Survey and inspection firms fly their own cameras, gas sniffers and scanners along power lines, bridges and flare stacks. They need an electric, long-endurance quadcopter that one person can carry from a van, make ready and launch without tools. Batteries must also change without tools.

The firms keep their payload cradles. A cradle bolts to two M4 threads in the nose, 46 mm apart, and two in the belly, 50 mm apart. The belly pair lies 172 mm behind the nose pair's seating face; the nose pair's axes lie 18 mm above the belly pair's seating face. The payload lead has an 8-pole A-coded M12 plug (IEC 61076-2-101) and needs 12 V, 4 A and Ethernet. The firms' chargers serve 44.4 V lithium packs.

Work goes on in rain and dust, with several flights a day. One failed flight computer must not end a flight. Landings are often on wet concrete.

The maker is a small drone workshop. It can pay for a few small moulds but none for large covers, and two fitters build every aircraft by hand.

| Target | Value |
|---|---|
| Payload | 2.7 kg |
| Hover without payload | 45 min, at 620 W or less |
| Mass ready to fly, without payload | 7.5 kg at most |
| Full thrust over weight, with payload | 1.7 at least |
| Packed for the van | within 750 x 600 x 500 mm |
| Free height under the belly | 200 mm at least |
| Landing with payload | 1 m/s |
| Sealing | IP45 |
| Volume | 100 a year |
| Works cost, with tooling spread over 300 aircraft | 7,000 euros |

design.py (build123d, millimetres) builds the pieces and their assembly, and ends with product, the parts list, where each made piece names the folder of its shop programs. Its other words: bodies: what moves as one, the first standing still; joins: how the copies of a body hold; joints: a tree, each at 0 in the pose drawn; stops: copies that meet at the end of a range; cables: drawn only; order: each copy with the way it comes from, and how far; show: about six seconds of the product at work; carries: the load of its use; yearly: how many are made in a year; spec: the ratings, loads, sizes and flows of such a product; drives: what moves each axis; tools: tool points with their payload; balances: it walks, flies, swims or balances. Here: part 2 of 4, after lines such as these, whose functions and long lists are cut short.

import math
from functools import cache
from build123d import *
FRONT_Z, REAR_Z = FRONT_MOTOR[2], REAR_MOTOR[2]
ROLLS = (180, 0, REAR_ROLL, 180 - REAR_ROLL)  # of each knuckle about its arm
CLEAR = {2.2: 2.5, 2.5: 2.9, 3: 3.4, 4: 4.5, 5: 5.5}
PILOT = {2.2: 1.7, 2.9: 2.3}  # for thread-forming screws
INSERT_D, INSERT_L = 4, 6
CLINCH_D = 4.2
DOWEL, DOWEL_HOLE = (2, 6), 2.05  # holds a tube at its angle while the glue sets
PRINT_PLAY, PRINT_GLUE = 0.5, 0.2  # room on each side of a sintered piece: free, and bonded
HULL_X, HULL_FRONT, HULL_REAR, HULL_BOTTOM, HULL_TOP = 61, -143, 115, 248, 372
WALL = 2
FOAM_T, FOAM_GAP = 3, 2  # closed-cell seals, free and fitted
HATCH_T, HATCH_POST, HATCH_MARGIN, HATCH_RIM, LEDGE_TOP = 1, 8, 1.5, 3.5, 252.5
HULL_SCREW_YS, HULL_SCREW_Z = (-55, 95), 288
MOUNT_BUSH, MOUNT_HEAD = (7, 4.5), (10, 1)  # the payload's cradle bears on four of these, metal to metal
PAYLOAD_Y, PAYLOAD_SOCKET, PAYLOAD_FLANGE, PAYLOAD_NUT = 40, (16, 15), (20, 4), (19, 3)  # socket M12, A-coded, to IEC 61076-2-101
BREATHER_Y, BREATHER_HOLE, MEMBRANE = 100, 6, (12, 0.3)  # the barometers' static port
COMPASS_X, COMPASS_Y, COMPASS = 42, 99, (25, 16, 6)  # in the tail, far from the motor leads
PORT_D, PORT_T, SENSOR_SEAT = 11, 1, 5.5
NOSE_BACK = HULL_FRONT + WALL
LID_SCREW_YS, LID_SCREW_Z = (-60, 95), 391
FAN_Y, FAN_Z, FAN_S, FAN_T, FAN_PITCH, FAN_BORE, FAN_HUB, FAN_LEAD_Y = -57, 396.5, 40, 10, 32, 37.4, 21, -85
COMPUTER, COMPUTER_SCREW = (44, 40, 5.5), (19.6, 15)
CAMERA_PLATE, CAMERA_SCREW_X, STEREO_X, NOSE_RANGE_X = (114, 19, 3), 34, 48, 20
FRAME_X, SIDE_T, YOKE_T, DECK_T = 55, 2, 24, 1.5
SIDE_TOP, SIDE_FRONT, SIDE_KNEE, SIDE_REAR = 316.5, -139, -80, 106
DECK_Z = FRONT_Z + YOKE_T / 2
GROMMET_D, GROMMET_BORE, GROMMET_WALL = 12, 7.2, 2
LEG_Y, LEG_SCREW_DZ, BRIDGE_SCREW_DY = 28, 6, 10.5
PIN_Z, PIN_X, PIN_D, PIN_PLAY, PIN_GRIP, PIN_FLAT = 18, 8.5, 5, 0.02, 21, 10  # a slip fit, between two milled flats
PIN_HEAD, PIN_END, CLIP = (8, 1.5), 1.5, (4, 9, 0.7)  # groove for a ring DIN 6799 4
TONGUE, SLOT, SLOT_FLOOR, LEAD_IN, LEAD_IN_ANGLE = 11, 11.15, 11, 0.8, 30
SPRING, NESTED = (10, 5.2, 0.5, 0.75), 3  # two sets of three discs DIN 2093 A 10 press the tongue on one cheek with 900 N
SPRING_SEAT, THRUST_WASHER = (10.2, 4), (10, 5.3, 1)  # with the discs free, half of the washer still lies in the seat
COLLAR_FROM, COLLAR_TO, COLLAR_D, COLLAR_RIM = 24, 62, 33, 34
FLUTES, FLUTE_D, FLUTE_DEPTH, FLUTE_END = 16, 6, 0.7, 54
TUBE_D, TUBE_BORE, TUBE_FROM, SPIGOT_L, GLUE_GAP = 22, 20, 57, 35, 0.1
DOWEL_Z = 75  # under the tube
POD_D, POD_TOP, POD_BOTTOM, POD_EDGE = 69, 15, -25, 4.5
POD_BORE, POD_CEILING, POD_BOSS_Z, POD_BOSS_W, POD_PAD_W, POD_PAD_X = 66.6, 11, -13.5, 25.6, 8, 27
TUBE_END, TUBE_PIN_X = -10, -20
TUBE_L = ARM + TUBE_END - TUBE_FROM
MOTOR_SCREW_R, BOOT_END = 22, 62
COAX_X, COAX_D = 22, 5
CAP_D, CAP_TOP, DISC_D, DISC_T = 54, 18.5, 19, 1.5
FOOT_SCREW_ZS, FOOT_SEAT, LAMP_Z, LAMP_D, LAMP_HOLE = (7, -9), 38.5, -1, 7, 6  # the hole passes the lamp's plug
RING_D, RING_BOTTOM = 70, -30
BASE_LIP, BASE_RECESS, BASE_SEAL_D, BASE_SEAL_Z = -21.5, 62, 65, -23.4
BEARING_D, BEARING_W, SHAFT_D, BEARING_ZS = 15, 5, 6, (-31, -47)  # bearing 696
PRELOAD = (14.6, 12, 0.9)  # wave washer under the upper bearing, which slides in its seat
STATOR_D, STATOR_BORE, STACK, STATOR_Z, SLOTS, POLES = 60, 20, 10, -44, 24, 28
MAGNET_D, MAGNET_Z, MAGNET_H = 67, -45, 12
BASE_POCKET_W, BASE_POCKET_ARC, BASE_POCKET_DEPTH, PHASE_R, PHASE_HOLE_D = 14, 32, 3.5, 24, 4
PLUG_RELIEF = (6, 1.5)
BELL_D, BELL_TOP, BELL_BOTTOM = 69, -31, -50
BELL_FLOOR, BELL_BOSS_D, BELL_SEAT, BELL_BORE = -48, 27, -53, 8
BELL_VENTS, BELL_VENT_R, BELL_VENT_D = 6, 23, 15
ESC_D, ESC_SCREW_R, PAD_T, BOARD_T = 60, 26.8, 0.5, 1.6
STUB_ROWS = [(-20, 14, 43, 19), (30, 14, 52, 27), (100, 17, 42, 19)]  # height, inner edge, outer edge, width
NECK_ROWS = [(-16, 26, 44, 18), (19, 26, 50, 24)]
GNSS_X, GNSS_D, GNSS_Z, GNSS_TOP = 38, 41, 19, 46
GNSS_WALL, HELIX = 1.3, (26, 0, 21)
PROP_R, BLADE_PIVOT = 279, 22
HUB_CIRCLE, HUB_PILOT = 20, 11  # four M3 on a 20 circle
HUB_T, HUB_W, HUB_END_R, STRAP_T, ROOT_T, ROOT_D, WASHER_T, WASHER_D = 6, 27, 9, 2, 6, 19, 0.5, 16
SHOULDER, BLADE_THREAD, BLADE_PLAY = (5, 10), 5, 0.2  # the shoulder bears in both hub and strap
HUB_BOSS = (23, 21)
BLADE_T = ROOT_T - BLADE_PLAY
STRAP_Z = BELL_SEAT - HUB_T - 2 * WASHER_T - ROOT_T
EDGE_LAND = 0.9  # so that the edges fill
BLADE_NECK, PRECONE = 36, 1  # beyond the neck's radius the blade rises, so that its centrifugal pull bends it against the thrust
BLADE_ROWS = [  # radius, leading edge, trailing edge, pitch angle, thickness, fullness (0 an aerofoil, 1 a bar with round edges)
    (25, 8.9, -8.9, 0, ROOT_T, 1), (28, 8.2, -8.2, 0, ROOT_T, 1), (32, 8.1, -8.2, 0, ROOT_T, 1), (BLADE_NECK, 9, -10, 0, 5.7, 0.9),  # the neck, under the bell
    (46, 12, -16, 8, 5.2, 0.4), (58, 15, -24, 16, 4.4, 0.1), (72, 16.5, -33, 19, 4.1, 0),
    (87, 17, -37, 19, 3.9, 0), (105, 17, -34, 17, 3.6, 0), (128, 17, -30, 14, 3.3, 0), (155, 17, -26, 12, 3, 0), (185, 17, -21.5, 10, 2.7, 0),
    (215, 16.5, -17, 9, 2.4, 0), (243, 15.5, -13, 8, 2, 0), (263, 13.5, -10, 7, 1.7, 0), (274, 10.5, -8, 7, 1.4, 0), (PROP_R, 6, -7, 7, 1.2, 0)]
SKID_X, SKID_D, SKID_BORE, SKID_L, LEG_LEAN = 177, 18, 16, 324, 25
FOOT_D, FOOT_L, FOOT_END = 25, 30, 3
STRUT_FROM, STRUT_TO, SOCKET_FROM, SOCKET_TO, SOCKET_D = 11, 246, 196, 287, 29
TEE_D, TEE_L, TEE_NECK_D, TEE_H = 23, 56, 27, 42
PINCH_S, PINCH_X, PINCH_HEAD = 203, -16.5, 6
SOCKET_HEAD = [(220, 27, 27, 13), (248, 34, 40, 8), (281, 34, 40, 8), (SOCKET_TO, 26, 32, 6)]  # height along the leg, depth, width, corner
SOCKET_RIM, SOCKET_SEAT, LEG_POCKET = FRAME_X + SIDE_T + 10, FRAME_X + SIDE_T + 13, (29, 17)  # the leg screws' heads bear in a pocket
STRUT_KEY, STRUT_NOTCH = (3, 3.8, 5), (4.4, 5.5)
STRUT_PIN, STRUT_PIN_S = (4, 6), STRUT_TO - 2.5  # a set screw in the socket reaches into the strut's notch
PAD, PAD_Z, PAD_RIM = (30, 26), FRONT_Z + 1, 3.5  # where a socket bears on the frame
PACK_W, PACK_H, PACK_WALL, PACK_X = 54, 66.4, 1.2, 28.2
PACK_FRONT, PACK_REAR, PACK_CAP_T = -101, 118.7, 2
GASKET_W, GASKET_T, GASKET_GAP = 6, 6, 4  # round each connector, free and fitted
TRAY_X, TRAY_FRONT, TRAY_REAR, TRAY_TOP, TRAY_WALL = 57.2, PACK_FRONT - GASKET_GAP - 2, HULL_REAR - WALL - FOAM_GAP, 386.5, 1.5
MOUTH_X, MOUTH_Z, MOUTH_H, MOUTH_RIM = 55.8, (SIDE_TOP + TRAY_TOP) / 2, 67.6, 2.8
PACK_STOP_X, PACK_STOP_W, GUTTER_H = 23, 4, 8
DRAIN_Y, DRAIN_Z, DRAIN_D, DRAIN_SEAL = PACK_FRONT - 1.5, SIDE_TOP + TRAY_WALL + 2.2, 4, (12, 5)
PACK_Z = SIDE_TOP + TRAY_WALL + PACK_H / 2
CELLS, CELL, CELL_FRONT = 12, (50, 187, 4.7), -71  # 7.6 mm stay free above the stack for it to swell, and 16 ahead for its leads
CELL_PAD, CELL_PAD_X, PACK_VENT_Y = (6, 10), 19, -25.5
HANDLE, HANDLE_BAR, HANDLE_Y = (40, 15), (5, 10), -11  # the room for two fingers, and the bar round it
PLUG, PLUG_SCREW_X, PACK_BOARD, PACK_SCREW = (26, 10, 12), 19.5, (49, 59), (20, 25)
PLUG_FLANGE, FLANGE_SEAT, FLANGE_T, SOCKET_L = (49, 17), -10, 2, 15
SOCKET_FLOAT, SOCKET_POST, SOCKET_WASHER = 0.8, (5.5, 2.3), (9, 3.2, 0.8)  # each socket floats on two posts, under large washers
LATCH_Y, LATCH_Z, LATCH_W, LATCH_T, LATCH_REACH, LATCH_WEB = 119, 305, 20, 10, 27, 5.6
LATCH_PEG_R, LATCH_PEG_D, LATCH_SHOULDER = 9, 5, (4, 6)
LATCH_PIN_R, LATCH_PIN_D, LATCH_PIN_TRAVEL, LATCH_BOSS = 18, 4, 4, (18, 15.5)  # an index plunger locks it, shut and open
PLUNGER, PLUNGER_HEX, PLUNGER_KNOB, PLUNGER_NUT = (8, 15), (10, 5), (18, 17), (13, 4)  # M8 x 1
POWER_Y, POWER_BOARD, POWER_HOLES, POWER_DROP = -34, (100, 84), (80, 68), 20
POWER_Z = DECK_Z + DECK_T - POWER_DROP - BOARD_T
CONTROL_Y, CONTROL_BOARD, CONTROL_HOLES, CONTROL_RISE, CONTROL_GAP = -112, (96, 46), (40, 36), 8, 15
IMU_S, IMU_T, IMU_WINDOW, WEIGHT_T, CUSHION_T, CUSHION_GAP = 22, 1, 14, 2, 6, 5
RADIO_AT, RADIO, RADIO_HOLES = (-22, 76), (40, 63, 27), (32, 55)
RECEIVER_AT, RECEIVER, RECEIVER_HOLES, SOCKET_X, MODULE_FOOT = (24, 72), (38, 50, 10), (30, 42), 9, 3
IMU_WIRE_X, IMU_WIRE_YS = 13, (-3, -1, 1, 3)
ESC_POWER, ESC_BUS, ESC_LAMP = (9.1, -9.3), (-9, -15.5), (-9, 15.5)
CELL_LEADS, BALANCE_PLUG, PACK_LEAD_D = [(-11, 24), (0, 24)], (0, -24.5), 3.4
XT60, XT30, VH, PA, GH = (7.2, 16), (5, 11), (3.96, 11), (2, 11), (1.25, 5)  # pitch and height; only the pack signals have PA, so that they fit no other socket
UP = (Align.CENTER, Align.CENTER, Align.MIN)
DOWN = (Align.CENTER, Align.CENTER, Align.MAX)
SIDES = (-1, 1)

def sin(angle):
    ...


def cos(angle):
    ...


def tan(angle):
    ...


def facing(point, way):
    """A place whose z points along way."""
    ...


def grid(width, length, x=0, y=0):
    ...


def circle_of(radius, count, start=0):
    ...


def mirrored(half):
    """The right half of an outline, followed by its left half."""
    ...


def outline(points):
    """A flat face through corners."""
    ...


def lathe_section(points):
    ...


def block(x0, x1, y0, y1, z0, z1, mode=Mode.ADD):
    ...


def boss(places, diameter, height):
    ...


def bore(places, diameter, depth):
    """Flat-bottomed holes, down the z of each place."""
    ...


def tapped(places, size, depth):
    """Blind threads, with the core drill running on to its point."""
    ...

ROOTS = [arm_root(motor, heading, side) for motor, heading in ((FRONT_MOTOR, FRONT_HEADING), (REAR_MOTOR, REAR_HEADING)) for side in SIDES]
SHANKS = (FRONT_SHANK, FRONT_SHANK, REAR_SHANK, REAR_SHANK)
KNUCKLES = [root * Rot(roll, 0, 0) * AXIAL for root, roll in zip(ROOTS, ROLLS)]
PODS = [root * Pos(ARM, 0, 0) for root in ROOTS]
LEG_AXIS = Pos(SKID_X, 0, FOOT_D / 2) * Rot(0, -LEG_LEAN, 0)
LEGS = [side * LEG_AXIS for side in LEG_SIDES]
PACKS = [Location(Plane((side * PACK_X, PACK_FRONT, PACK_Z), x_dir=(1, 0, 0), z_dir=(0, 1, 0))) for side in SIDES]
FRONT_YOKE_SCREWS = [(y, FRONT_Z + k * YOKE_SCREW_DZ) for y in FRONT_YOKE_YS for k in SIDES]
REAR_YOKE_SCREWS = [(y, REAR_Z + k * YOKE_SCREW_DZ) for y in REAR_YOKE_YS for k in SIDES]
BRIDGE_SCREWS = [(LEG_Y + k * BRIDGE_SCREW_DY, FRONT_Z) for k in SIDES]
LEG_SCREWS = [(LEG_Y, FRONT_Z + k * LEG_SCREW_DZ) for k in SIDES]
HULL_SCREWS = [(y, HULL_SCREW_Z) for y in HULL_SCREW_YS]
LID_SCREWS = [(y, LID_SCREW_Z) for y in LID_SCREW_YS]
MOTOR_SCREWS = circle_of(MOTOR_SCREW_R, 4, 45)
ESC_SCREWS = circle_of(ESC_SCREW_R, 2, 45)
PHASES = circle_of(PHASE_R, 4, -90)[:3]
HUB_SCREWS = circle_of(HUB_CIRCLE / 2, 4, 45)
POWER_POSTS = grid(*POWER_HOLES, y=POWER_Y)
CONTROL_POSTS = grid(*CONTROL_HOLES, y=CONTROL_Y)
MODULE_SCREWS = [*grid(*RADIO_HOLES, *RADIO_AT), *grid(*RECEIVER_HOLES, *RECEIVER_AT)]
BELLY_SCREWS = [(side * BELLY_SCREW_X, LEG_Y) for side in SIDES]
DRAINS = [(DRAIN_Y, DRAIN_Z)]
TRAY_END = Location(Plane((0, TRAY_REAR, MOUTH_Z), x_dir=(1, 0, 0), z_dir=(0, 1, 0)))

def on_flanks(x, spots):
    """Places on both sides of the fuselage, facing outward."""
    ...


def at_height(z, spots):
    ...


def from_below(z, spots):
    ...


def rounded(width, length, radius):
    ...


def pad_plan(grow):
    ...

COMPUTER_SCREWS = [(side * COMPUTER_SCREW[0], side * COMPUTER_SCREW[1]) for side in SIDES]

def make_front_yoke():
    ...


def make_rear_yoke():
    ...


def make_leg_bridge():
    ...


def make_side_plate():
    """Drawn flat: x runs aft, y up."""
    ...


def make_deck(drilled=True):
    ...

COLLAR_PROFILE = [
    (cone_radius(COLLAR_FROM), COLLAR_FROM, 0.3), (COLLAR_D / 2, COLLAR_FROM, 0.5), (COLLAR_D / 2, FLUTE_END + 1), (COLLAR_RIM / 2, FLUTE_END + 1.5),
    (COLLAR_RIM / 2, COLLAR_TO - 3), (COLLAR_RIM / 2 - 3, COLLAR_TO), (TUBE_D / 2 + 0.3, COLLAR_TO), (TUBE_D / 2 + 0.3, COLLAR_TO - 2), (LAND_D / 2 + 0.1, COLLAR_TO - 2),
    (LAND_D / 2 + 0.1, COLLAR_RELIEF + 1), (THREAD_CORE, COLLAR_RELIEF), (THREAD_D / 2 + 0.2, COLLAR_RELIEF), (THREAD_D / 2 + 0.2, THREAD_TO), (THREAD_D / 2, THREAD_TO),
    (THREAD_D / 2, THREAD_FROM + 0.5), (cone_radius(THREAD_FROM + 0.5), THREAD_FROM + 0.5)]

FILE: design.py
FLUTE_R = COLLAR_D / 2 + FLUTE_D / 2 - FLUTE_DEPTH


def make_collar():
    with BuildPart() as collar:
        revolve(lathe_section(COLLAR_PROFILE), Axis.Z)
        bore(at_height(FLUTE_END, circle_of(FLUTE_R, FLUTES)), FLUTE_D, FLUTE_END)
    return collar.part


def make_arm_tube():
    with BuildPart() as tube:
        add(sleeve(TUBE_D, TUBE_BORE, TUBE_L))
        bore([facing((0, TUBE_D / 2, TUBE_L - TUBE_END + TUBE_PIN_X), (0, 1, 0))], 3.1, 3)
        bore([facing((0, -TUBE_D / 2, DOWEL_Z - TUBE_FROM), (0, -1, 0))], DOWEL_HOLE, 3)
    return tube.part


# ---- Pod and antennas
POD_PROFILE = [(0, POD_TOP), (POD_D / 2, POD_TOP, -POD_EDGE), (POD_D / 2, POD_BOTTOM), (POD_BORE / 2, POD_BOTTOM, 0.4), (POD_BORE / 2, POD_BOSS_Z), (0, POD_BOSS_Z)]


def pod_pocket():
    """The room between the tube's boss and the antenna's pad."""
    with BuildSketch() as pocket:
        Circle(POD_BORE / 2 - 0.1)
        with Locations((TUBE_END + GROMMET_WALL, 0)):
            Rectangle(40, POD_BOSS_W, align=(Align.MAX, Align.CENTER), mode=Mode.SUBTRACT)
        with Locations((POD_PAD_X, 0)):
            Rectangle(10, POD_PAD_W, align=(Align.MIN, Align.CENTER), mode=Mode.SUBTRACT)
        fillet(pocket.vertices().filter_by(lambda v: math.hypot(v.X, v.Y) > POD_BORE / 2 - 1 and abs(v.Y) > 1), 4.2)
    return pocket.sketch.face()


def foot_places(x, zs):
    return [facing((x, 0, z), (1, 0, 0)) for z in zs]


def make_pod():
    with BuildPart() as pod:
        revolve(lathe_section(POD_PROFILE), Axis.Z)
        extrude(Pos(0, 0, POD_BOSS_Z) * pod_pocket(), POD_CEILING - POD_BOSS_Z, mode=Mode.SUBTRACT)
        bore([facing((TUBE_END, 0, 0), (1, 0, 0))], TUBE_D + 2 * GLUE_GAP, 30)
        bore([facing((TUBE_END, 0, 0), (-1, 0, 0))], GROMMET_D, 2 * GROMMET_WALL)  # cable way
        ceiling = POD_TOP - POD_CEILING
        bore(at_height(POD_TOP, MOTOR_SCREWS), CLEAR[3], ceiling)
        bore([Pos(COAX_X, 0, POD_TOP)], COAX_D, ceiling)
        bore([Pos(0, 0, POD_TOP), Pos(TUBE_PIN_X, 0, POD_TOP)], 3, ceiling + 1)
        bore(foot_places(POD_D / 2, FOOT_SCREW_ZS), 3, 8)
        bore(foot_places(POD_D / 2, [LAMP_Z]), LAMP_HOLE, 8)
    return pod.part


def make_tube_boot():
    """Fairs the tube into the pod."""
    inner, start = TUBE_D / 2 + PRINT_GLUE, POD_D / 2 - 5
    with BuildPart() as boot:
        add(Solid.revolve(lathe_section([(inner, start), (inner + 3, start), (inner + 1.4, start + 11), (inner + 0.9, BOOT_END), (inner, BOOT_END)]), 360, Axis.Z).rotate(Axis.Y, -90))
        Cylinder(POD_D / 2 + 0.05, 60, mode=Mode.SUBTRACT)
    return boot.part


def make_pod_cap():
    r = CAP_D / 2
    with BuildPart() as cap:
        revolve(lathe_section([(CLEAR[3] / 2, POD_TOP), (6, POD_TOP), (6, CAP_TOP - 1.5), (r - 1.5, CAP_TOP - 1.5), (r - 1.5, POD_TOP), (r, POD_TOP), (r, CAP_TOP, -1.5),
                               (CLEAR[3] / 2, CAP_TOP)]), Axis.Z)
        boss(at_height(POD_TOP, MOTOR_SCREWS), 8.4, 2.5)
        bore(at_height(CAP_TOP, MOTOR_SCREWS), 6.2, 4)
        bore([Pos(COAX_X, 0, CAP_TOP)], COAX_D, 4)
    return cap.part


DISC_PROFILE = [(CLEAR[3] / 2, 0), (DISC_D / 2, 0), (DISC_D / 2, DISC_T, 0.7), (CLEAR[3] / 2, DISC_T)]


def make_cap_disc():
    with BuildPart() as disc:
        revolve(lathe_section(DISC_PROFILE), Axis.Z)
    return disc.part


def oval_loft(rows, inset=0):
    with BuildPart() as part:
        for z, inner, outer, width in rows:
            with BuildSketch(Plane.XY.offset(z)):
                with Locations(((inner + outer) / 2, 0)):
                    RectangleRounded(outer - inner - 2 * inset, width - 2 * inset, 0.42 * width - inset)
        loft(ruled=True)
    return part.part


def antenna_foot():
    """Seats the foot on the pod, with two screws and the navigation lamp."""
    seat = [(0, -30), (POD_D / 2, -30), (POD_D / 2, POD_TOP + 0.1, -POD_EDGE), (CAP_D / 2 + 0.3, POD_TOP + 0.1), (CAP_D / 2 + 0.3, CAP_TOP + 0.2), (0, CAP_TOP + 0.2)]
    revolve(lathe_section(seat), Axis.Z, mode=Mode.SUBTRACT)
    bore(foot_places(FOOT_SEAT + 20, FOOT_SCREW_ZS), 6.2, 20)
    bore(foot_places(FOOT_SEAT + 20, [LAMP_Z]), LAMP_D + 2 * PRINT_GLUE, 20)
    bore(foot_places(FOOT_SEAT, FOOT_SCREW_ZS), CLEAR[3], 6)
    bore(foot_places(FOOT_SEAT, [LAMP_Z]), LAMP_HOLE, 6)


DIPOLE, DIPOLE_X = (14, 0.8, 72), 27
DIPOLE_TOP = STUB_ROWS[-1][0] - 2


def make_stub_radome():
    with BuildPart() as stub:
        add(oval_loft(STUB_ROWS))
        fillet(stub.edges().group_by(Axis.Z)[-1], 2)
        add(oval_loft([(CAP_TOP + 2, 14, 50, 25), STUB_ROWS[1], (DIPOLE_TOP - 6, 17, 43, 20)], 1.4), mode=Mode.SUBTRACT)
        block(DIPOLE_X - 8, DIPOLE_X + 8, -3, 3, POD_TOP - 2, CAP_TOP + 4, Mode.SUBTRACT)
        block(DIPOLE_X - 7.2, DIPOLE_X + 7.2, -0.55, 0.55, DIPOLE_TOP - 9, DIPOLE_TOP, Mode.SUBTRACT)
        antenna_foot()
    return stub.part


def make_antenna_neck():
    r, lip = GNSS_D / 2, GNSS_D / 2 - GNSS_WALL - PRINT_GLUE
    with BuildPart() as neck:
        add(oval_loft(NECK_ROWS))
        with Locations((GNSS_X, 0, GNSS_Z)):
            add(Solid.revolve(lathe_section([(0, -0.2), (r - 1, -0.2), (r, 0.8), (r, 2), (lip, 2), (lip, 5), (lip - 1.2, 5), (lip - 1.2, 2), (0, 2)]), 360, Axis.Z))
        bore([Pos(COAX_X + 0.6, 0, GNSS_Z + 2)], 4, 3)
        antenna_foot()
    return neck.part


def make_antenna_cup():
    r, h = GNSS_D / 2, GNSS_TOP - GNSS_Z - 2
    with BuildPart() as cup:
        revolve(lathe_section([(r - GNSS_WALL, 0), (r, 0), (r, h, -2), (0, h), (0, h - GNSS_WALL), (r - GNSS_WALL, h - GNSS_WALL, -0.7)]), Axis.Z)
    return cup.part


# ---- Motor
TUBE_FOOT, PRELOAD_Z = BEARING_ZS[1], BEARING_ZS[0] - PRELOAD[2]
SEAT_R, FLOAT_R = (BEARING_D - 0.012) / 2, (BEARING_D + 0.01) / 2  # N7 below, H7 above
BASE_PROFILE = [
    (BASE_RECESS / 2, BASE_LIP), (POD_BORE / 2 - 0.03, BASE_LIP, 0.4), (POD_BORE / 2 - 0.03, BASE_SEAL_Z + 0.65), (BASE_SEAL_D / 2, BASE_SEAL_Z + 0.65),
    (BASE_SEAL_D / 2, BASE_SEAL_Z - 0.65), (POD_BORE / 2 - 0.03, BASE_SEAL_Z - 0.65), (POD_BORE / 2 - 0.03, POD_BOTTOM), (RING_D / 2, POD_BOTTOM, 0.4),
    (RING_D / 2, RING_BOTTOM, 0.4), (STATOR_BORE / 2 + 1.5, RING_BOTTOM), (STATOR_BORE / 2 + 1.5, STATOR_Z + STACK), (STATOR_BORE / 2 - 0.02, STATOR_Z + STACK),
    (STATOR_BORE / 2 - 0.02, TUBE_FOOT, 0.5), (SEAT_R, TUBE_FOOT, 0.3), (SEAT_R, TUBE_FOOT + BEARING_W), (BEARING_D / 2 - 1, TUBE_FOOT + BEARING_W),
    (BEARING_D / 2 - 1, PRELOAD_Z), (FLOAT_R, PRELOAD_Z), (FLOAT_R, POD_BOTTOM, 0.3), (BASE_RECESS / 2, POD_BOTTOM)]


def base_pockets():
    with BuildSketch() as pockets:
        for k in range(4):
            SlotArc(Edge.make_circle(MOTOR_SCREW_R + 1, start_angle=90 * k - BASE_POCKET_ARC / 2, end_angle=90 * k + BASE_POCKET_ARC / 2), BASE_POCKET_W)
    return pockets.sketch


def plug_relief():
    """Room under the pins of the speed controller's supply plug."""
    with BuildSketch() as relief:
        with Locations(ESC_POWER):
            SlotCenterToCenter(XT30[0], PLUG_RELIEF[0])
    return relief.sketch


def make_motor_base():
    with BuildPart() as base:
        revolve(lathe_section(BASE_PROFILE), Axis.Z)
        extrude(Pos(0, 0, RING_BOTTOM) * base_pockets(), BASE_POCKET_DEPTH, dir=(0, 0, 1), mode=Mode.SUBTRACT)
        web = POD_BOTTOM - RING_BOTTOM
        bore(at_height(POD_BOTTOM, MOTOR_SCREWS), 3, web)
        bore(at_height(POD_BOTTOM, ESC_SCREWS), 2.5, web)
        bore(at_height(POD_BOTTOM, PHASES), PHASE_HOLE_D, web)  # phase leads, potted
        extrude(Pos(0, 0, POD_BOTTOM) * plug_relief(), -PLUG_RELIEF[1], mode=Mode.SUBTRACT)
    return base.part


BELL_PROFILE = [
    (MAGNET_D / 2 + 0.03, BELL_TOP, 0.3), (BELL_D / 2, BELL_TOP), (BELL_D / 2, BELL_BOTTOM, -2.5), (BELL_BOSS_D / 2, BELL_BOTTOM), (BELL_BOSS_D / 2, BELL_SEAT, 0.4),
    (BELL_BORE / 2, BELL_SEAT, 0.3), (BELL_BORE / 2, BELL_FLOOR), (MAGNET_D / 2 - 1, BELL_FLOOR), (MAGNET_D / 2 - 1, MAGNET_Z), (MAGNET_D / 2 + 0.03, MAGNET_Z)]


def make_bell():
    with BuildPart() as bell:
        revolve(lathe_section(BELL_PROFILE), Axis.Z)
        bore(at_height(BELL_FLOOR, circle_of(BELL_VENT_R, BELL_VENTS)), BELL_VENT_D, 5)
        bore(at_height(BELL_FLOOR, HUB_SCREWS), 3, 6)
    return bell.part


SHAFT_TOP, SHAFT_HEAD, SHAFT_TAP = BEARING_ZS[0] + BEARING_W - 0.2, 2.5, 6.5
SHAFT_PROFILE = [(0, SHAFT_TOP), (SHAFT_D / 2, SHAFT_TOP, 0.6), (SHAFT_D / 2, TUBE_FOOT), (BELL_BORE / 2 + 0.015, TUBE_FOOT, 0.3), (BELL_BORE / 2 + 0.015, BELL_SEAT),
                 (HUB_PILOT / 2 - 0.02, BELL_SEAT), (HUB_PILOT / 2 - 0.02, BELL_SEAT - SHAFT_HEAD, 0.4), (0, BELL_SEAT - SHAFT_HEAD)]


def make_motor_shaft():
    with BuildPart() as shaft:
        revolve(lathe_section(SHAFT_PROFILE), Axis.Z)
        tapped([Pos(0, 0, SHAFT_TOP)], 3, SHAFT_TAP)
    return shaft.part


SHAFT_WASHER = (8, 3.2, 1.2)  # thick, since it spans the bearing's bore
SPACER_D, SPACER_BORE, SPACER_L, SPACER_END = 8, SHAFT_D + 0.1, BEARING_ZS[0] - BEARING_ZS[1] - BEARING_W, 4
SPACER_COLLAR = BEARING_D - 2.6  # keeps it in the middle of the tube until the shaft is in
SPACER_PROFILE = [(SPACER_BORE / 2, SPACER_L, 0.3), (SPACER_D / 2, SPACER_L), (SPACER_D / 2, SPACER_L - SPACER_END), (SPACER_COLLAR / 2, SPACER_L - SPACER_END),
                  (SPACER_COLLAR / 2, SPACER_END), (SPACER_D / 2, SPACER_END), (SPACER_D / 2, 0), (SPACER_BORE / 2, 0, 0.3)]


def make_bearing_spacer():
    with BuildPart() as spacer:
        revolve(lathe_section(SPACER_PROFILE), Axis.Z)
    return spacer.part


def make_stator_stack():
    r = STATOR_D / 2
    with BuildPart() as stack:
        with BuildSketch():
            Circle(r)
            Circle(r - 1.4, mode=Mode.SUBTRACT)
            with PolarLocations(r - 0.7, SLOTS, 180 / SLOTS):
                Rectangle(3, 1.8, mode=Mode.SUBTRACT)
            with PolarLocations(r - 8, SLOTS):
                Rectangle(14.5, 2.4)
            Circle(r - 14.5)
            Circle(STATOR_BORE / 2, mode=Mode.SUBTRACT)
        extrude(amount=STACK)
    return stack.part


def make_stator_windings():
    r = STATOR_D / 2
    with BuildPart() as windings:
        revolve(lathe_section([(r - 12.5, -2.5, 1), (r - 2, -2.5, 1), (r - 2, STACK + 2.5, 1), (r - 12.5, STACK + 2.5, 1)]), Axis.Z)
        with Locations((0, 0, STACK / 2)):
            with PolarLocations(r - 5, SLOTS, 180 / SLOTS):
                Box(11, 0.8, STACK + 6, mode=Mode.SUBTRACT)
            with PolarLocations(r - 8, SLOTS):
                Box(16, 2.4, STACK, mode=Mode.SUBTRACT)
    return windings.part


def make_magnet_ring():
    with BuildPart() as ring:
        with BuildSketch():
            Circle(MAGNET_D / 2)
            Circle(MAGNET_D / 2 - 1.2, mode=Mode.SUBTRACT)
            with PolarLocations(STATOR_D / 2 + 1.5, POLES):
                Rectangle(2.2, 5.4)
        extrude(amount=MAGNET_H)
    return ring.part


def esc_plan():
    with BuildSketch() as plan:
        Circle(ESC_D / 2)
        Circle(4.5, mode=Mode.SUBTRACT)
        for spots, diameter in ((MOTOR_SCREWS, 3.6), (ESC_SCREWS, 2.7)):
            with Locations(*spots):
                Circle(diameter / 2, mode=Mode.SUBTRACT)
    return plan.sketch


def make_speed_controller():
    with BuildPart() as board:
        extrude(esc_plan(), BOARD_T)
        bore(at_height(BOARD_T, PHASES), 2.15, BOARD_T)  # plated, for the phase leads
    return board.part

def make_thermal_pad():
    with BuildPart() as pad:
        extrude(esc_plan(), PAD_T)
        bore(at_height(PAD_T, PHASES), PHASE_HOLE_D + 1, PAD_T)
        extrude(plug_relief(), PAD_T, mode=Mode.SUBTRACT)
    return pad.part


# ---- Propeller
def hub_plan():
    with BuildSketch() as plan:
        with Locations((-BLADE_PIVOT, 0), (BLADE_PIVOT, 0)):
            Circle(HUB_END_R)
        waist, lean = HUB_W / 2, math.degrees(math.asin((HUB_W / 2 - HUB_END_R) / BLADE_PIVOT))
        Circle(waist)
        flank = [(waist * sin(lean), waist * cos(lean)), (BLADE_PIVOT + HUB_END_R * sin(lean), HUB_END_R * cos(lean))]
        add(outline(mirrored([*[(x, -y) for x, y in flank], *reversed(flank)])))
    return plan.sketch.face()


def hub_boss_plan():
    return outline([(x, y, -3) for x, y in mirrored([(HUB_BOSS[0] / 2, -HUB_BOSS[1] / 2), (HUB_BOSS[0] / 2, HUB_BOSS[1] / 2)])])


BLADE_PINS, HUB_FLOOR = [(-BLADE_PIVOT, 0), (BLADE_PIVOT, 0)], SHAFT_HEAD + 0.05


def make_hub():
    with BuildPart() as hub:
        extrude(Pos(0, 0, BELL_SEAT) * hub_plan(), HUB_T, dir=(0, 0, -1))
        extrude(Pos(0, 0, STRAP_Z) * hub_boss_plan(), BELL_SEAT - HUB_T - STRAP_Z)
        bore([Pos(0, 0, BELL_SEAT)], HUB_PILOT, HUB_FLOOR)  # its floor passes the thrust to the shaft's head
        bore([Pos(0, 0, BELL_SEAT)], BELL_BORE, 20)
        bore(at_height(BELL_SEAT, HUB_SCREWS), CLEAR[3], 20)
        bore(at_height(BELL_SEAT, BLADE_PINS), 4, HUB_T)
        bore(from_below(BELL_SEAT - HUB_T, BLADE_PINS), SHOULDER[0], HUB_T - BLADE_THREAD)
    return hub.part


def make_hub_strap(reamed=True):
    with BuildPart() as strap:
        extrude(hub_plan(), STRAP_T, dir=(0, 0, 1))
        bore([Pos(0, 0, STRAP_T)], HUB_PILOT - 1, STRAP_T)
        bore(at_height(STRAP_T, HUB_SCREWS), CLEAR[3], STRAP_T)
        if reamed:
            bore(at_height(STRAP_T, BLADE_PINS), SHOULDER[0], STRAP_T)
    return strap.part


def aerofoil(side, radius, lead, trail, angle, thickness, fullness):
    """Points of a section's lower skin (-1), camber line (0) or upper skin (1), from the leading edge."""
    camber, points = 0.04 * (lead - trail) * min(angle / 7, 1), []
    height = max(radius - BLADE_NECK, 0) * tan(PRECONE)
    for k in range(11):
        s = (1 - cos(18 * k)) / 2 * 0.6 + k / 10 * 0.4
        foil, bar = 2.6 * math.sqrt(s) * (1 - s), (1 - (2 * s - 1) ** 4) ** 0.25
        y, body = lead + (trail - lead) * s, foil + (bar - foil) * fullness
        z = height + y * tan(angle) + 4 * camber * s * (1 - s) - camber * 0.7 + side * (EDGE_LAND + (thickness - EDGE_LAND) * body) / 2
        points.append(Vector(radius - BLADE_PIVOT, y, z))
    return points


def blade_section(*row):
    """A cambered aerofoil, with a narrow land at each edge."""
    low, high = (aerofoil(side, *row) for side in SIDES)
    splines = [Edge.make_spline(points, parameters=list(range(11))) for points in (high, low[::-1])]
    return Wire([splines[0], Edge.make_line(high[-1], low[-1]), splines[1], Edge.make_line(low[0], high[0])])


@cache
def make_blade_ccw():
    r, h = ROOT_D / 2, BLADE_T / 2
    with BuildPart() as blade:
        add(Solid.make_loft([blade_section(*row) for row in BLADE_ROWS]))
        for side in SIDES:  # the root's faces run on into the neck without a step
            block(0, BLADE_NECK - BLADE_PIVOT, -ROOT_D, ROOT_D, side * h, side * ROOT_T, Mode.SUBTRACT)
        revolve(lathe_section([(2.6, -h), (r - 0.2, -h), (r, 0), (r - 0.2, h), (2.6, h)]), Axis.Z)
        block(-r - 1, 0.15 - r, -r, r, -h, h, Mode.SUBTRACT)  # flat for the gate
    return blade.part


def make_blade_cw():
    with BuildPart() as blade:
        add(make_blade_ccw())
        mirror(about=Plane.XZ, mode=Mode.REPLACE)
    return blade.part


# ---- Legs
def make_leg_seal():
    with BuildPart() as seal:
        extrude(pad_plan(PAD_RIM) - pad_plan(PRINT_PLAY), FOAM_T)
    return seal.part


def leg_pocket():
    with BuildSketch() as plan:
        SlotOverall(*LEG_POCKET, rotation=90)
    return plan.sketch


def make_leg_socket():
    r, pad = SOCKET_D / 2, FRAME_X + SIDE_T
    with BuildPart() as socket:
        for height, depth, width, corner in SOCKET_HEAD:
            with BuildSketch(Plane(LEG_AXIS).offset(height)):
                RectangleRounded(depth, width, corner)
        loft(ruled=True)
        shape = [(0, SOCKET_FROM), (r + 1, SOCKET_FROM, 1.2), (r + 1, SOCKET_FROM + 14), (r, SOCKET_FROM + 15), (r, STRUT_TO), (0, STRUT_TO)]
        add(LEG_AXIS * Solid.revolve(lathe_section(shape), 360, Axis.Z))
        block(0, HULL_X + FOAM_GAP, -30, 30, HULL_BOTTOM - PRINT_PLAY, 400, Mode.SUBTRACT)
        extrude(Plane.YZ.offset(pad) * Pos(0, PAD_Z) * pad_plan(0), SOCKET_RIM - pad)
        extrude(Plane.YZ.offset(HULL_X + FOAM_GAP) * Pos(0, PAD_Z) * pad_plan(PAD_RIM), SOCKET_RIM - HULL_X - FOAM_GAP)
        with Locations(LEG_AXIS * Pos(PINCH_X, 0, PINCH_S)):  # pinch ears
            Cylinder(6, 16, rotation=(90, 0, 0))
        bore([LEG_AXIS * Pos(0, 0, STRUT_TO)], TUBE_D + 0.1, 80)
        bore([LEG_AXIS * facing((20, 0, STRUT_PIN_S), (1, 0, 0))], STRUT_PIN[0], 10)
        with Locations(LEG_AXIS * Pos(-18, 0, SOCKET_FROM + 15)):
            Box(20, 2.5, 40, mode=Mode.SUBTRACT)
        pinch = LEG_AXIS * Pos(PINCH_X, 0, PINCH_S)
        bore([pinch * facing((0, 20, 0), (0, 1, 0))], 4, 40)  # threaded beyond the slit
        bore([pinch * facing((0, 20, 0), (0, 1, 0))], CLEAR[4], 20)
        bore([pinch * facing((0, PINCH_HEAD, 0), (0, -1, 0))], 8, 14)
        extrude(Plane.YZ.offset(SOCKET_SEAT) * Pos(0, FRONT_Z) * leg_pocket(), 30, mode=Mode.SUBTRACT)
        bore(on_flanks(SOCKET_SEAT, [(0, z) for _, z in LEG_SCREWS]), CLEAR[5], SOCKET_SEAT - pad)
        bore(on_flanks(pad + 2, [(y - LEG_Y, z) for y, z in BRIDGE_SCREWS]), 6.2, 2)  # located on two screw heads
    return socket.part


def make_strut():
    length, (width, depth) = STRUT_TO - STRUT_FROM, STRUT_NOTCH
    with BuildPart() as strut:
        add(sleeve(TUBE_D, TUBE_BORE, length))
        for z in (0, length - depth):
            block(5, 15, -width / 2, width / 2, z, z + depth, Mode.SUBTRACT)
    return strut.part


def make_skid():
    with BuildPart() as skid:
        with BuildSketch(Plane.XZ):
            Circle(SKID_D / 2)
            Circle(SKID_BORE / 2, mode=Mode.SUBTRACT)
        extrude(amount=SKID_L / 2, both=True)
        bore([Location()], DOWEL_HOLE, SKID_D)
    return skid.part


def make_tee():
    r, half = TEE_D / 2, TEE_L / 2
    with BuildPart() as tee:
        barrel = [(0, -half), (r + 0.5, -half, 0.8), (r + 0.5, 4 - half), (r, 4.5 - half), (r, half - 4.5), (r + 0.5, half - 4), (r + 0.5, half, 0.8), (0, half)]
        add(Solid.revolve(lathe_section(barrel), 360, Axis.Z).rotate(Axis.X, 90))
        revolve(lathe_section([(0, 0), (r - 2, 0), (TEE_NECK_D / 2, STRUT_FROM), (TEE_NECK_D / 2, TEE_H, 1), (0, TEE_H)]), Axis.Z)
        extrude(Plane.YZ * outline(mirrored([(half - 5, r - 2), (TEE_NECK_D / 2 - 2, TEE_H - 12)])), 1.5, both=True)  # gussets
        bore([facing((0, half, 0), (0, 1, 0))], SKID_D + 2 * PRINT_GLUE, TEE_L)
        bore([Pos(0, 0, TEE_H)], TUBE_D + 2 * PRINT_GLUE, TEE_H - STRUT_FROM)
        with Locations((TUBE_D / 2 - 0.5, 0, STRUT_FROM)):  # key for the strut's notch
            Box(*STRUT_KEY, align=UP)
        bore([Location()], DOWEL[0] + 2 * PRINT_GLUE, TEE_D)  # for the skid's dowel
    return tee.part


FOOT_PROFILE = [(0, -FOOT_END), (FOOT_D / 2, -FOOT_END, -2.5), (FOOT_D / 2, FOOT_L - FOOT_END - 7), (SKID_D / 2 + 1.5, FOOT_L - FOOT_END),
                (SKID_D / 2 - 0.3, FOOT_L - FOOT_END, 0.5), (SKID_D / 2 - 0.3, 0), (0, 0)]


def make_skid_cap():
    with BuildPart() as cap:
        revolve(lathe_section(FOOT_PROFILE), Axis.Z)
    return cap.part


# ---- Batteries
def mouth_plan(grow):
    return rounded(2 * (MOUTH_X + grow), MOUTH_H + 2 * grow, 0.5 + grow)


def make_tray_seal():
    with BuildPart() as seal:
        extrude(mouth_plan(MOUTH_RIM) - mouth_plan(0), FOAM_T)
    return seal.part


def plug_plan(grow):
    return rounded(PLUG[0] + 2 * grow, PLUG[1] + 2 * grow, max(grow, 0.3))


def make_socket_seal():
    """Hugs the socket, and closes both the contacts and the hull against the well."""
    with BuildPart() as seal:
        extrude(plug_plan(GASKET_W) - plug_plan(-0.2), GASKET_T)
    return seal.part


def make_drain_seal():
    return sleeve(*DRAIN_SEAL, FOAM_T)


SOCKET_POSTS = [(side * PLUG_SCREW_X, 0) for side in SIDES]
POST_END = FLANGE_SEAT - SOCKET_POST[1]


def make_battery_tray():
    """A well that keeps the rain on the packs out of the hull, and drains through both flanks."""
    low, high, inner = SIDE_TOP + TRAY_WALL, TRAY_TOP - TRAY_WALL, TRAY_X - TRAY_WALL
    with BuildPart() as tray:
        block(-TRAY_X, TRAY_X, TRAY_FRONT, TRAY_REAR, SIDE_TOP, TRAY_TOP)
        extrude(TRAY_END * mouth_plan(MOUTH_RIM), -2)
        boss(on_flanks(TRAY_X - 3, DRAINS), DRAIN_SEAL[0] + 1, 3)
        for side in SIDES:
            block(side * TRAY_WALL / 2, side * inner, PACK_FRONT, 130, low, high, Mode.SUBTRACT)
        block(-inner, inner, PACK_FRONT - GASKET_GAP, PACK_FRONT, low, high, Mode.SUBTRACT)  # gutter
        bore(on_flanks(TRAY_X, DRAINS), DRAIN_SEAL[0] + 2, TRAY_X - HULL_X + WALL + FOAM_GAP)
        bore(on_flanks(TRAY_X, DRAINS), DRAIN_D, TRAY_WALL + 1)
        for y0, y1 in ((PACK_FRONT + 10, 2), (10, TRAY_REAR - 12)):  # windows in the partition
            extrude(Plane.YZ * Pos((y0 + y1) / 2, PACK_Z) * rounded(y1 - y0, PACK_H - 14, 6), TRAY_WALL, both=True, mode=Mode.SUBTRACT)
        for side in SIDES:
            for y in HULL_SCREW_YS:
                block(side * (FRAME_X - 8), side * (FRAME_X - 0.1), y - 4.5, y + 4.5, HULL_SCREW_Z - 4.5, SIDE_TOP + 0.5)
            for y in LID_SCREW_YS:
                block(side * (TRAY_X - 9), side * TRAY_X, y - 4.5, y + 4.5, TRAY_TOP - 0.5, LID_SCREW_Z + 4.5)
        bore(on_flanks(FRAME_X, HULL_SCREWS), INSERT_D, 8)
        bore(on_flanks(TRAY_X, LID_SCREWS), INSERT_D, 8)
        for x in (side * PACK_X + k * PACK_STOP_X for side in SIDES for k in SIDES):  # ribs stop the packs, and leave the gutter open
            block(x - PACK_STOP_W / 2, x + PACK_STOP_W / 2, PACK_FRONT - GASKET_GAP, PACK_FRONT, low + GUTTER_H, high)
        for seat in each(PACKS, rise(FLANGE_SEAT)):
            extrude(seat * rounded(*PLUG_FLANGE, 2), -FLANGE_SEAT - GASKET_GAP)
            extrude(seat * plug_plan(SOCKET_FLOAT), -FLANGE_SEAT, mode=Mode.SUBTRACT)
        boss(each(PACKS, from_below(FLANGE_SEAT, SOCKET_POSTS)), *SOCKET_POST)
        bore(each(PACKS, from_below(POST_END, SOCKET_POSTS)), PILOT[2.9], 6.7)
    return tray.part


PACK_L = PACK_REAR - PACK_FRONT


def make_battery_case():
    """Along z from the plug's end; -y is up."""
    x, z, (bar, height) = HANDLE[0] / 2, PACK_L + HANDLE[1], HANDLE_BAR
    with BuildPart() as case:
        with BuildSketch(Plane.XY.offset(PACK_CAP_T)):
            RectangleRounded(PACK_W, PACK_H, 2.5)
        extrude(amount=PACK_L - PACK_CAP_T)
        fillet(case.edges().group_by(Axis.Z)[-1], 1.5)
        with BuildSketch():
            RectangleRounded(PACK_W - 2 * PACK_WALL, PACK_H - 2 * PACK_WALL, 1.3)
        extrude(amount=PACK_L - 1.6, mode=Mode.SUBTRACT)
        loop = mirrored([(x, z, -3), (x, PACK_L - 1), (x + bar, PACK_L - 1), (x + bar, z + bar, -3 - bar)])
        extrude(Plane.XZ.offset(-HANDLE_Y) * outline(loop), height / 2, both=True)
        bore([Pos(0, PACK_VENT_Y, PACK_L)], BREATHER_HOLE, 2)  # its membrane lets go if a cell vents
    return case.part


PACK_SCREWS = grid(2 * PACK_SCREW[0], 2 * PACK_SCREW[1])


def make_battery_cap():
    with BuildPart() as cap:
        with BuildSketch():
            RectangleRounded(PACK_W, PACK_H, 2.5)
        extrude(amount=PACK_CAP_T)
        chamfer(cap.edges().group_by(Axis.Z)[0], 0.8)
        with BuildSketch(Plane.XY.offset(PACK_CAP_T)):
            RectangleRounded(PACK_W - 2 * (PACK_WALL + PRINT_GLUE), PACK_H - 2 * (PACK_WALL + PRINT_GLUE), 1.3)
            RectangleRounded(PACK_W - 4 * PACK_WALL, PACK_H - 4 * PACK_WALL, 0.5, mode=Mode.SUBTRACT)
        extrude(amount=5)
        boss(at_height(PACK_CAP_T, PACK_SCREWS), 5.5, PLUG[2] - PACK_CAP_T)
        bore(at_height(PLUG[2], PACK_SCREWS), PILOT[2.2], 7)
        Box(PLUG[0] + 0.4, PLUG[1] + 0.4, 2 * PACK_CAP_T, mode=Mode.SUBTRACT)
    return cap.part


def make_latch():
    half = LATCH_W / 2
    with BuildPart() as latch:
        extrude(outline(mirrored([(half, -LATCH_REACH, -5), (half, LATCH_REACH + 0.5, -9)])), LATCH_T)
        chamfer(latch.edges().group_by(Axis.Z)[0], 1)  # rides over a pack that isn't quite home
        boss([Pos(0, LATCH_PIN_R, LATCH_T)], LATCH_BOSS[0], LATCH_BOSS[1] - LATCH_T)
        bore([Pos(0, LATCH_PIN_R, LATCH_BOSS[1])], PLUNGER[0] + PRINT_PLAY, LATCH_BOSS[1])
        with BuildSketch():
            with Locations((0, LATCH_PIN_R)):
                RegularPolygon(PLUNGER_NUT[0] / 2 + PRINT_GLUE, 6, major_radius=False)
        extrude(amount=PLUNGER_NUT[1] + 1, mode=Mode.SUBTRACT)
        boss([Pos(0, LATCH_PEG_R, -2.5)], LATCH_PEG_D, 3.5)
        bore([Pos(0, 0, LATCH_T)], LATCH_SHOULDER[0] + PRINT_PLAY, LATCH_T)
        bore([Pos(0, 0, LATCH_T)], 10, LATCH_T - LATCH_WEB)
    return latch.part


def make_latch_plunger():
    with BuildPart() as body:
        Cylinder(PLUNGER[0] / 2, PLUNGER[1], align=DOWN)
        chamfer(body.edges().group_by(Axis.Z)[0], 0.6)
        with BuildSketch():
            RegularPolygon(PLUNGER_HEX[0] / 2, 6, major_radius=False)
        extrude(amount=PLUNGER_HEX[1])
        Cylinder(LATCH_PIN_D / 2 + 0.03, 4 * PLUNGER[1], mode=Mode.SUBTRACT)
    return body.part


def make_latch_pin():
    """Pin and knob of the plunger, whose spring lies inside it."""
    r, knob, tip, low = LATCH_PIN_D / 2, PLUNGER_KNOB[0] / 2, -PLUNGER[1] - LATCH_PIN_TRAVEL, PLUNGER_HEX[1] + 0.3
    top = low + PLUNGER_KNOB[1]
    with BuildPart() as pin:
        revolve(lathe_section([(0, tip), (r, tip, 0.3), (r, low), (5.5, low), (5.5, top - 10, -4), (knob, top - 7, -2), (knob, top, -5), (0, top)]), Axis.Z)
    return pin.part


def make_cell_pad():
    """Lies along an edge of the stack, where the case is stiff."""
    with BuildPart() as pad:
        Box(CELL_PAD[0], CELL[1], CELL_PAD[1], align=UP)
    return pad.part


def make_cell_stack():
    width, length, thickness = CELL
    with BuildPart() as cells:
        with BuildSketch():
            with GridLocations(0, thickness, 1, CELLS):
                RectangleRounded(width, thickness - 0.2, 1.5)
            Rectangle(width - 5, CELLS * thickness)
        extrude(amount=length)
    return cells.part


PLUG_BLADES = [(-9, 0), (-3, 0), (0, 0), (3, 0), (9, 0)]
PLUG_KEYS = [(-6, 2.2), (6, 2.2)]  # two pointed pins lead the blades in from 1.6 aside, and keep out a pack that is upside down
KEY_PIN = [(0, 0), (1.2, 0), (1.2, 8.5), (0.4, 11), (0, 11)]
KEY_FUNNEL = [(0, 0), (2, 0), (1.35, 1.5), (1.35, 11.3), (0, 11.3)]


def make_battery_plug():
    with BuildPart() as plug:
        Box(*PLUG, align=UP)
        with Locations(*PLUG_BLADES):
            Box(1, 6, 9, align=UP, mode=Mode.SUBTRACT)
        with Locations(*PLUG_KEYS):
            add(Solid.revolve(lathe_section(KEY_FUNNEL), 360, Axis.Z), mode=Mode.SUBTRACT)
    return plug.part


def make_battery_socket():
    with BuildPart() as socket:
        Box(PLUG[0], PLUG[1], SOCKET_L, align=DOWN)
        extrude(Pos(0, 0, FLANGE_SEAT) * rounded(*PLUG_FLANGE, 2), -FLANGE_T)
        bore(at_height(FLANGE_SEAT, SOCKET_POSTS), SOCKET_POST[0] + 2 * SOCKET_FLOAT, FLANGE_T)
        with Locations(*PLUG_BLADES):
            Box(1, 5.6, 8, align=UP)
        with Locations(*PLUG_KEYS):
            add(Solid.revolve(lathe_section(KEY_PIN), 360, Axis.Z))
    return socket.part


# ---- Boards and modules
def square_board(size, holes, diameter, thickness=BOARD_T):
    with BuildPart() as board:
        with BuildSketch():
            RectangleRounded(*size, 3)
            with Locations(*holes):
                Circle(diameter / 2, mode=Mode.SUBTRACT)
        extrude(amount=thickness)
    return board.part


def make_power_board():
    return square_board(POWER_BOARD, grid(*POWER_HOLES), 3.2)


def make_flight_controller():
    return square_board(CONTROL_BOARD, grid(*CONTROL_HOLES), 3.2)


def make_battery_board():
    with BuildPart() as board:
        add(square_board(PACK_BOARD, PACK_SCREWS, 2.5))
        bore(at_height(BOARD_T, CELL_LEADS + PLUG_BLADES[::4]), PACK_LEAD_D, BOARD_T)  # plated, for the leads and the plug's power pins
    return board.part


def square_frame(thickness):
    with BuildPart() as frame:
        with BuildSketch():
            RectangleRounded(IMU_S, IMU_S, 2)
            RectangleRounded(IMU_WINDOW, IMU_WINDOW, 1.5, mode=Mode.SUBTRACT)
        extrude(amount=thickness)
    return frame.part


def make_inertial_board():
    half = IMU_S / 2
    with BuildPart() as board:
        extrude(outline([(-half, -half, -2), (IMU_WIRE_X + 2.5, -half, -2), (IMU_WIRE_X + 2.5, half, -2), (-half, half, -2)]), IMU_T)
    return board.part


def make_inertial_weight():
    return square_frame(WEIGHT_T)


def make_inertial_cushion():
    return square_frame(CUSHION_T)


def cased_module(size, holes):
    with BuildPart() as module:
        Box(*size, align=UP)
        fillet(module.edges().filter_by(Axis.Z), 2)
        with Locations((0, 0, size[2])):
            with GridLocations(5, 0, 6, 1):
                Box(2.6, size[1], size[2] / 6, align=DOWN, mode=Mode.SUBTRACT)  # cooling ribs
        with Locations(*at_height(MODULE_FOOT, grid(holes[0] + 2, holes[1] + 2))):
            Box(8, 8, size[2], align=UP, mode=Mode.SUBTRACT)  # a foot at each corner
        bore(at_height(MODULE_FOOT, grid(*holes)), CLEAR[2.5], MODULE_FOOT)
        with Locations(*[facing((x, -size[1] / 2, size[2] / 2), (0, -1, 0)) for x in (-SOCKET_X, SOCKET_X)]):
            Cylinder(2, 3, align=UP)  # MMCX sockets
    return module.part


def make_radio():
    return cased_module(RADIO, RADIO_HOLES)


def make_receiver():
    return cased_module(RECEIVER, RECEIVER_HOLES)


def make_computer():
    with BuildPart() as computer:
        Box(*COMPUTER, align=DOWN)
        bore(at_height(0, COMPUTER_SCREWS), 2.7, COMPUTER[2])
    return computer.part


def make_compass():
    with BuildPart() as compass:
        Box(*COMPASS, align=UP)
        fillet(compass.edges().filter_by(Axis.Z), 2)
    return compass.part


def make_payload_socket():
    (thread, tail), (flange, height) = PAYLOAD_SOCKET, PAYLOAD_FLANGE
    with BuildPart() as socket:
        revolve(lathe_section([(0, -tail), (thread / 2, -tail), (thread / 2, 0), (flange / 2, 0), (flange / 2, height, 0.4), (6, height), (6, height - 9),
                               (4.2, height - 9), (4.2, height - 0.5), (0, height - 0.5)]), Axis.Z)
        bore(at_height(height, [(0, 0), *circle_of(2.75, 7, -90)]), 0.9, 9)  # contacts
    return socket.part


def lens_module(width, depth, lens, reach):
    with BuildPart() as module:
        Box(width, width, depth, align=DOWN)
        Cylinder(lens / 2, reach, align=UP)
        chamfer(module.edges().group_by(Axis.Z)[-1], 0.6)
    return module.part


def panel_part(barrel, length, rim, height):
    with BuildPart() as part:
        revolve(lathe_section([(0, -length), (barrel / 2, -length), (barrel / 2, 0), (rim / 2, 0), (rim / 2, height, -0.8 * height), (0, height)]), Axis.Z)
    return part.part


def make_dipole():
    with BuildPart() as dipole:
        Box(*DIPOLE, align=DOWN)
    return dipole.part


def make_fan_frame():
    with BuildPart() as frame:
        with BuildSketch():
            RectangleRounded(FAN_S, FAN_S, 3.4)
            Circle(FAN_BORE / 2, mode=Mode.SUBTRACT)
        extrude(amount=FAN_T)
        Cylinder(FAN_HUB / 2, 2, align=UP)
        with PolarLocations(14.5, 3, -90):
            Box(10, 3.8, 2, align=UP)
        bore(at_height(FAN_T, grid(FAN_PITCH, FAN_PITCH)), 3.5, FAN_T)
    return frame.part


def make_fan_rotor():
    with BuildPart() as rotor:
        boss([Pos(0, 0, 2.4)], FAN_HUB, 7.1)
        with PolarLocations(13.5, 7):
            with Locations((0, 0, 6)):
                Box(8, 8, 0.8, rotation=(40, 0, 0))
    return rotor.part


# ---- Standard parts
def sleeve(outside, inside, length):
    with BuildPart() as part:
        with BuildSketch():
            Circle(outside / 2)
            if inside:
                Circle(inside / 2, mode=Mode.SUBTRACT)
        extrude(amount=length)
    return part.part


def headed_sleeve(length):
    """The head bears on z = 0."""
    (outside, inside), (head, height) = MOUNT_BUSH, MOUNT_HEAD
    with BuildPart() as part:
        revolve(lathe_section([(inside / 2, -length), (outside / 2, -length), (outside / 2, 0), (head / 2, 0), (head / 2, height, 0.3), (inside / 2, height)]), Axis.Z)
    return part.part


def thin_nut(size, flats, height):
    with BuildPart() as nut:
        with BuildSketch():
            RegularPolygon(flats / 2, 6, major_radius=False)
            Circle(size / 2, mode=Mode.SUBTRACT)
        extrude(amount=height)
    return nut.part


def o_ring(inside, cord):
    with BuildPart() as ring:
        Torus((inside + cord) / 2, cord / 2)
    return ring.part


def screw(size, length, head, height, key, edge, shoulder=(0, 0)):
    """The head bears on z = 0. A shoulder is its diameter and length."""
    r, (wide, long) = size / 2, shoulder
    neck = [(r, -long), (wide / 2, -long), (wide / 2, 0)] if long else [(r, 0)]
    with BuildPart() as part:
        revolve(lathe_section([(0, -length - long), (r, -length - long, 0.1 * size), *neck, (head / 2, 0), (head / 2, height, edge), (0, height)]), Axis.Z)
        with BuildSketch(Plane.XY.offset(height)):
            RegularPolygon(key / 2, 6, major_radius=False)
        extrude(amount=-0.55 * height, mode=Mode.SUBTRACT)
    return part.part


def cap_screw(size, length):
    head, key = {3: (5.5, 2.5), 4: (7, 3), 5: (8.5, 4)}[size]
    return screw(size, length, head, size, key, 0.1 * size)


def button_screw(size, length):
    head, height, key = {2.5: (4.7, 1.4, 1.5), 3: (5.7, 1.65, 2), 4: (7.6, 2.2, 2.5)}[size]
    return screw(size, length, head, height, key, -0.85 * height)


def tapping_screw(size, length):
    head, height = {2.2: (4.2, 1.8), 2.9: (5.5, 2.4)}[size]
    with BuildPart() as part:
        revolve(lathe_section([(0, -length), (0.1 * size, -length), (size / 2, 0.8 * size - length), (size / 2, 0), (head / 2, 0), (head / 2, height, -0.45 * height), (0, height)]), Axis.Z)
        with Locations((0, 0, height)):
            for turn in (0, 90):
                Box(head / 2, 0.5, height, rotation=(0, 0, turn), mode=Mode.SUBTRACT)
    return part.part


def make_grommet():
    r, inner = GROMMET_D / 2, GROMMET_BORE / 2
    with BuildPart() as grommet:
        revolve(lathe_section([(inner, -GROMMET_WALL), (r, -GROMMET_WALL, 0.4), (r, 0), (r + 1.2, 0), (r + 1.2, 2, -1.2), (inner, 2, -0.8)]), Axis.Z)
    return grommet.part


def make_hinge_spring():
    outside, inside, thickness, height = SPRING
    with BuildPart() as spring:
        revolve(lathe_section([(outside / 2, 0), (outside / 2, thickness), (inside / 2, height), (inside / 2, height - thickness)]), Axis.Z)
    return spring.part


def make_hinge_pin():
    """The head bears on z = 0."""
    r, (head, height), groove, neck = (PIN_D - PIN_PLAY) / 2, PIN_HEAD, CLIP[0] / 2, -PIN_GRIP - 0.1
    end = neck - CLIP[2] - 0.05
    with BuildPart() as pin:
        revolve(lathe_section([(0, end - PIN_END), (r, end - PIN_END, 0.6), (r, end), (groove, end), (groove, neck), (r, neck), (r, 0), (head / 2, 0),
                               (head / 2, height, 0.4), (0, height)]), Axis.Z)
    return pin.part


def make_hinge_clip():
    groove, outside, thickness = CLIP
    with BuildPart() as clip:
        add(sleeve(outside, groove, thickness))
        block(0, outside, -1.67, 1.67, 0, thickness, Mode.SUBTRACT)
    return clip.part


def make_dowel():
    r, length = DOWEL[0] / 2, DOWEL[1]
    with BuildPart() as dowel:
        revolve(lathe_section([(0, 0), (r, 0, 0.2), (r, length, 0.2), (0, length)]), Axis.Z)
    return dowel.part


def set_screw(size, length):
    with BuildPart() as pin:
        revolve(lathe_section([(0, -length), (size / 2, -length, 0.35), (size / 2, 0), (0, 0)]), Axis.Z)
        with BuildSketch():
            RegularPolygon(size / 4, 6, major_radius=False)
        extrude(amount=-2, mode=Mode.SUBTRACT)
    return pin.part


def make_hatch_post():
    with BuildPart() as post:
        with BuildSketch():
            RegularPolygon(2.75, 6, major_radius=False)
        extrude(amount=HATCH_POST)
        Cylinder(1.5, 6, align=DOWN)
        bore([Pos(0, 0, HATCH_POST)], 3, 6)
    return post.part


def make_module_nut():
    with BuildPart() as nut:
        revolve(lathe_section([(1.25, -0.9), (CLINCH_D / 2, -0.9), (CLINCH_D / 2, 0), (3.15, 0), (3.15, 1.5), (1.25, 1.5)]), Axis.Z)
    return nut.part


def copies(piece, places):
    return [place * piece for place in places]


def each(frames, places):
    return [frame * place for frame in frames for place in places]


def rise(z):
    return [Pos(0, 0, z)]


CONTROL_Z = DECK_Z + CONTROL_RISE
IMU_Z = CONTROL_Z + BOARD_T + CUSHION_GAP + WEIGHT_T
ESC_Z = POD_BOTTOM + PAD_T

CAMERA_Y = NOSE_BACK + CAMERA_PLATE[2]
HINGES = [knuckle * Location(Plane((PIN_X, 0, PIN_Z), x_dir=(1, 0, 0), z_dir=(0, 1, 0))) for knuckle in KNUCKLES]
PIN_SEATS = [hinge * Rot(180 * (cos(roll) < 0), 0, 0) for hinge, roll in zip(HINGES, ROLLS)]  # heads up
THRUST_Z = SLOT - TONGUE / 2 - THRUST_WASHER[2]
SPRING_WAIST, SPRING_SET = (THRUST_Z + TONGUE / 2 - SPRING_SEAT[1]) / 2, SPRING[3] + (NESTED - 1) * SPRING[2]
SPRING_STACK = [  # drawn free, as far into the thrust washer as into their seat
    *[Pos(0, 0, SPRING_WAIST - SPRING_SET + n * SPRING[2]) for n in range(NESTED)],
    *[Pos(0, 0, SPRING_WAIST + SPRING_SET - n * SPRING[2]) * Rot(180, 0, 0) for n in reversed(range(NESTED))]]
BELLY_BUSH = FRONT_Z - YOKE_T / 2 - HULL_BOTTOM
PACK_ROOF = PACK_WALL - PACK_H / 2 - 1  # the pads are drawn free, into both case and stack
PINCHES = [leg * Pos(PINCH_X, 0, PINCH_S) for leg in LEGS]
GROMMETS = [place for k, root in enumerate(ROOTS) for place in (root * facing((-SHANKS[k] - GROMMET_WALL, 0, 0), (-1, 0, 0)), PODS[k] * facing((TUBE_END + GROMMET_WALL, 0, 0), (1, 0, 0)))]
SENSOR_BACK = Pos(0, 0, -SENSOR_SEAT)

if __name__ == "__main__":
    assembly = Compound(children=[
        Location() * make_front_yoke(),  # Front yoke-1
        Location() * make_rear_yoke(),  # Rear yoke-1
        Location() * make_leg_bridge(),  # Leg bridge-1
        *copies(make_side_plate(), [Location(Plane.YZ.offset(x)) for x in (-FRAME_X - SIDE_T, FRAME_X)]),  # Side plate
        *copies(button_screw(3, 8), on_flanks(FRAME_X + SIDE_T, FRONT_YOKE_SCREWS + REAR_YOKE_SCREWS + BRIDGE_SCREWS)),  # Frame screw
        Pos(0, 0, DECK_Z) * make_deck(),  # Deck-1
        *copies(button_screw(3, 6), at_height(DECK_Z + DECK_T, BELLY_SCREWS)),  # Deck screw
        *copies(sleeve(CLINCH_D, 3, POWER_DROP), from_below(DECK_Z + DECK_T, POWER_POSTS)),  # Long standoff
        *copies(sleeve(CLINCH_D, 3, CONTROL_RISE), at_height(DECK_Z, CONTROL_POSTS)),  # Short standoff
        Pos(0, POWER_Y, POWER_Z) * make_power_board(),  # Power board-1
        *copies(make_hatch_post(), from_below(POWER_Z, POWER_POSTS)),  # Hatch post
        Pos(*RADIO_AT, DECK_Z + DECK_T) * make_radio(),  # Radio-1
        Pos(*RECEIVER_AT, DECK_Z + DECK_T) * make_receiver(),  # Satellite receiver-1
        *copies(make_module_nut(), from_below(DECK_Z, MODULE_SCREWS)),  # Module nut
        *copies(button_screw(2.5, 6), at_height(DECK_Z + DECK_T + MODULE_FOOT, MODULE_SCREWS)),  # Module screw
        *copies(make_flight_controller(), [Pos(0, CONTROL_Y, CONTROL_Z + k * (BOARD_T + CONTROL_GAP)) for k in (0, 1)]),  # Flight controller
        *copies(sleeve(6, 3.2, CONTROL_GAP), at_height(CONTROL_Z + BOARD_T, CONTROL_POSTS)),  # Controller spacer
        *copies(button_screw(3, 25), at_height(CONTROL_Z + 2 * BOARD_T + CONTROL_GAP, CONTROL_POSTS)),  # Controller screw
        Pos(0, CONTROL_Y, IMU_Z) * make_inertial_board(),  # Inertial board-1
        *copies(make_inertial_weight(), [Pos(0, CONTROL_Y, IMU_Z + z) for z in (-WEIGHT_T, IMU_T)]),  # Inertial weight
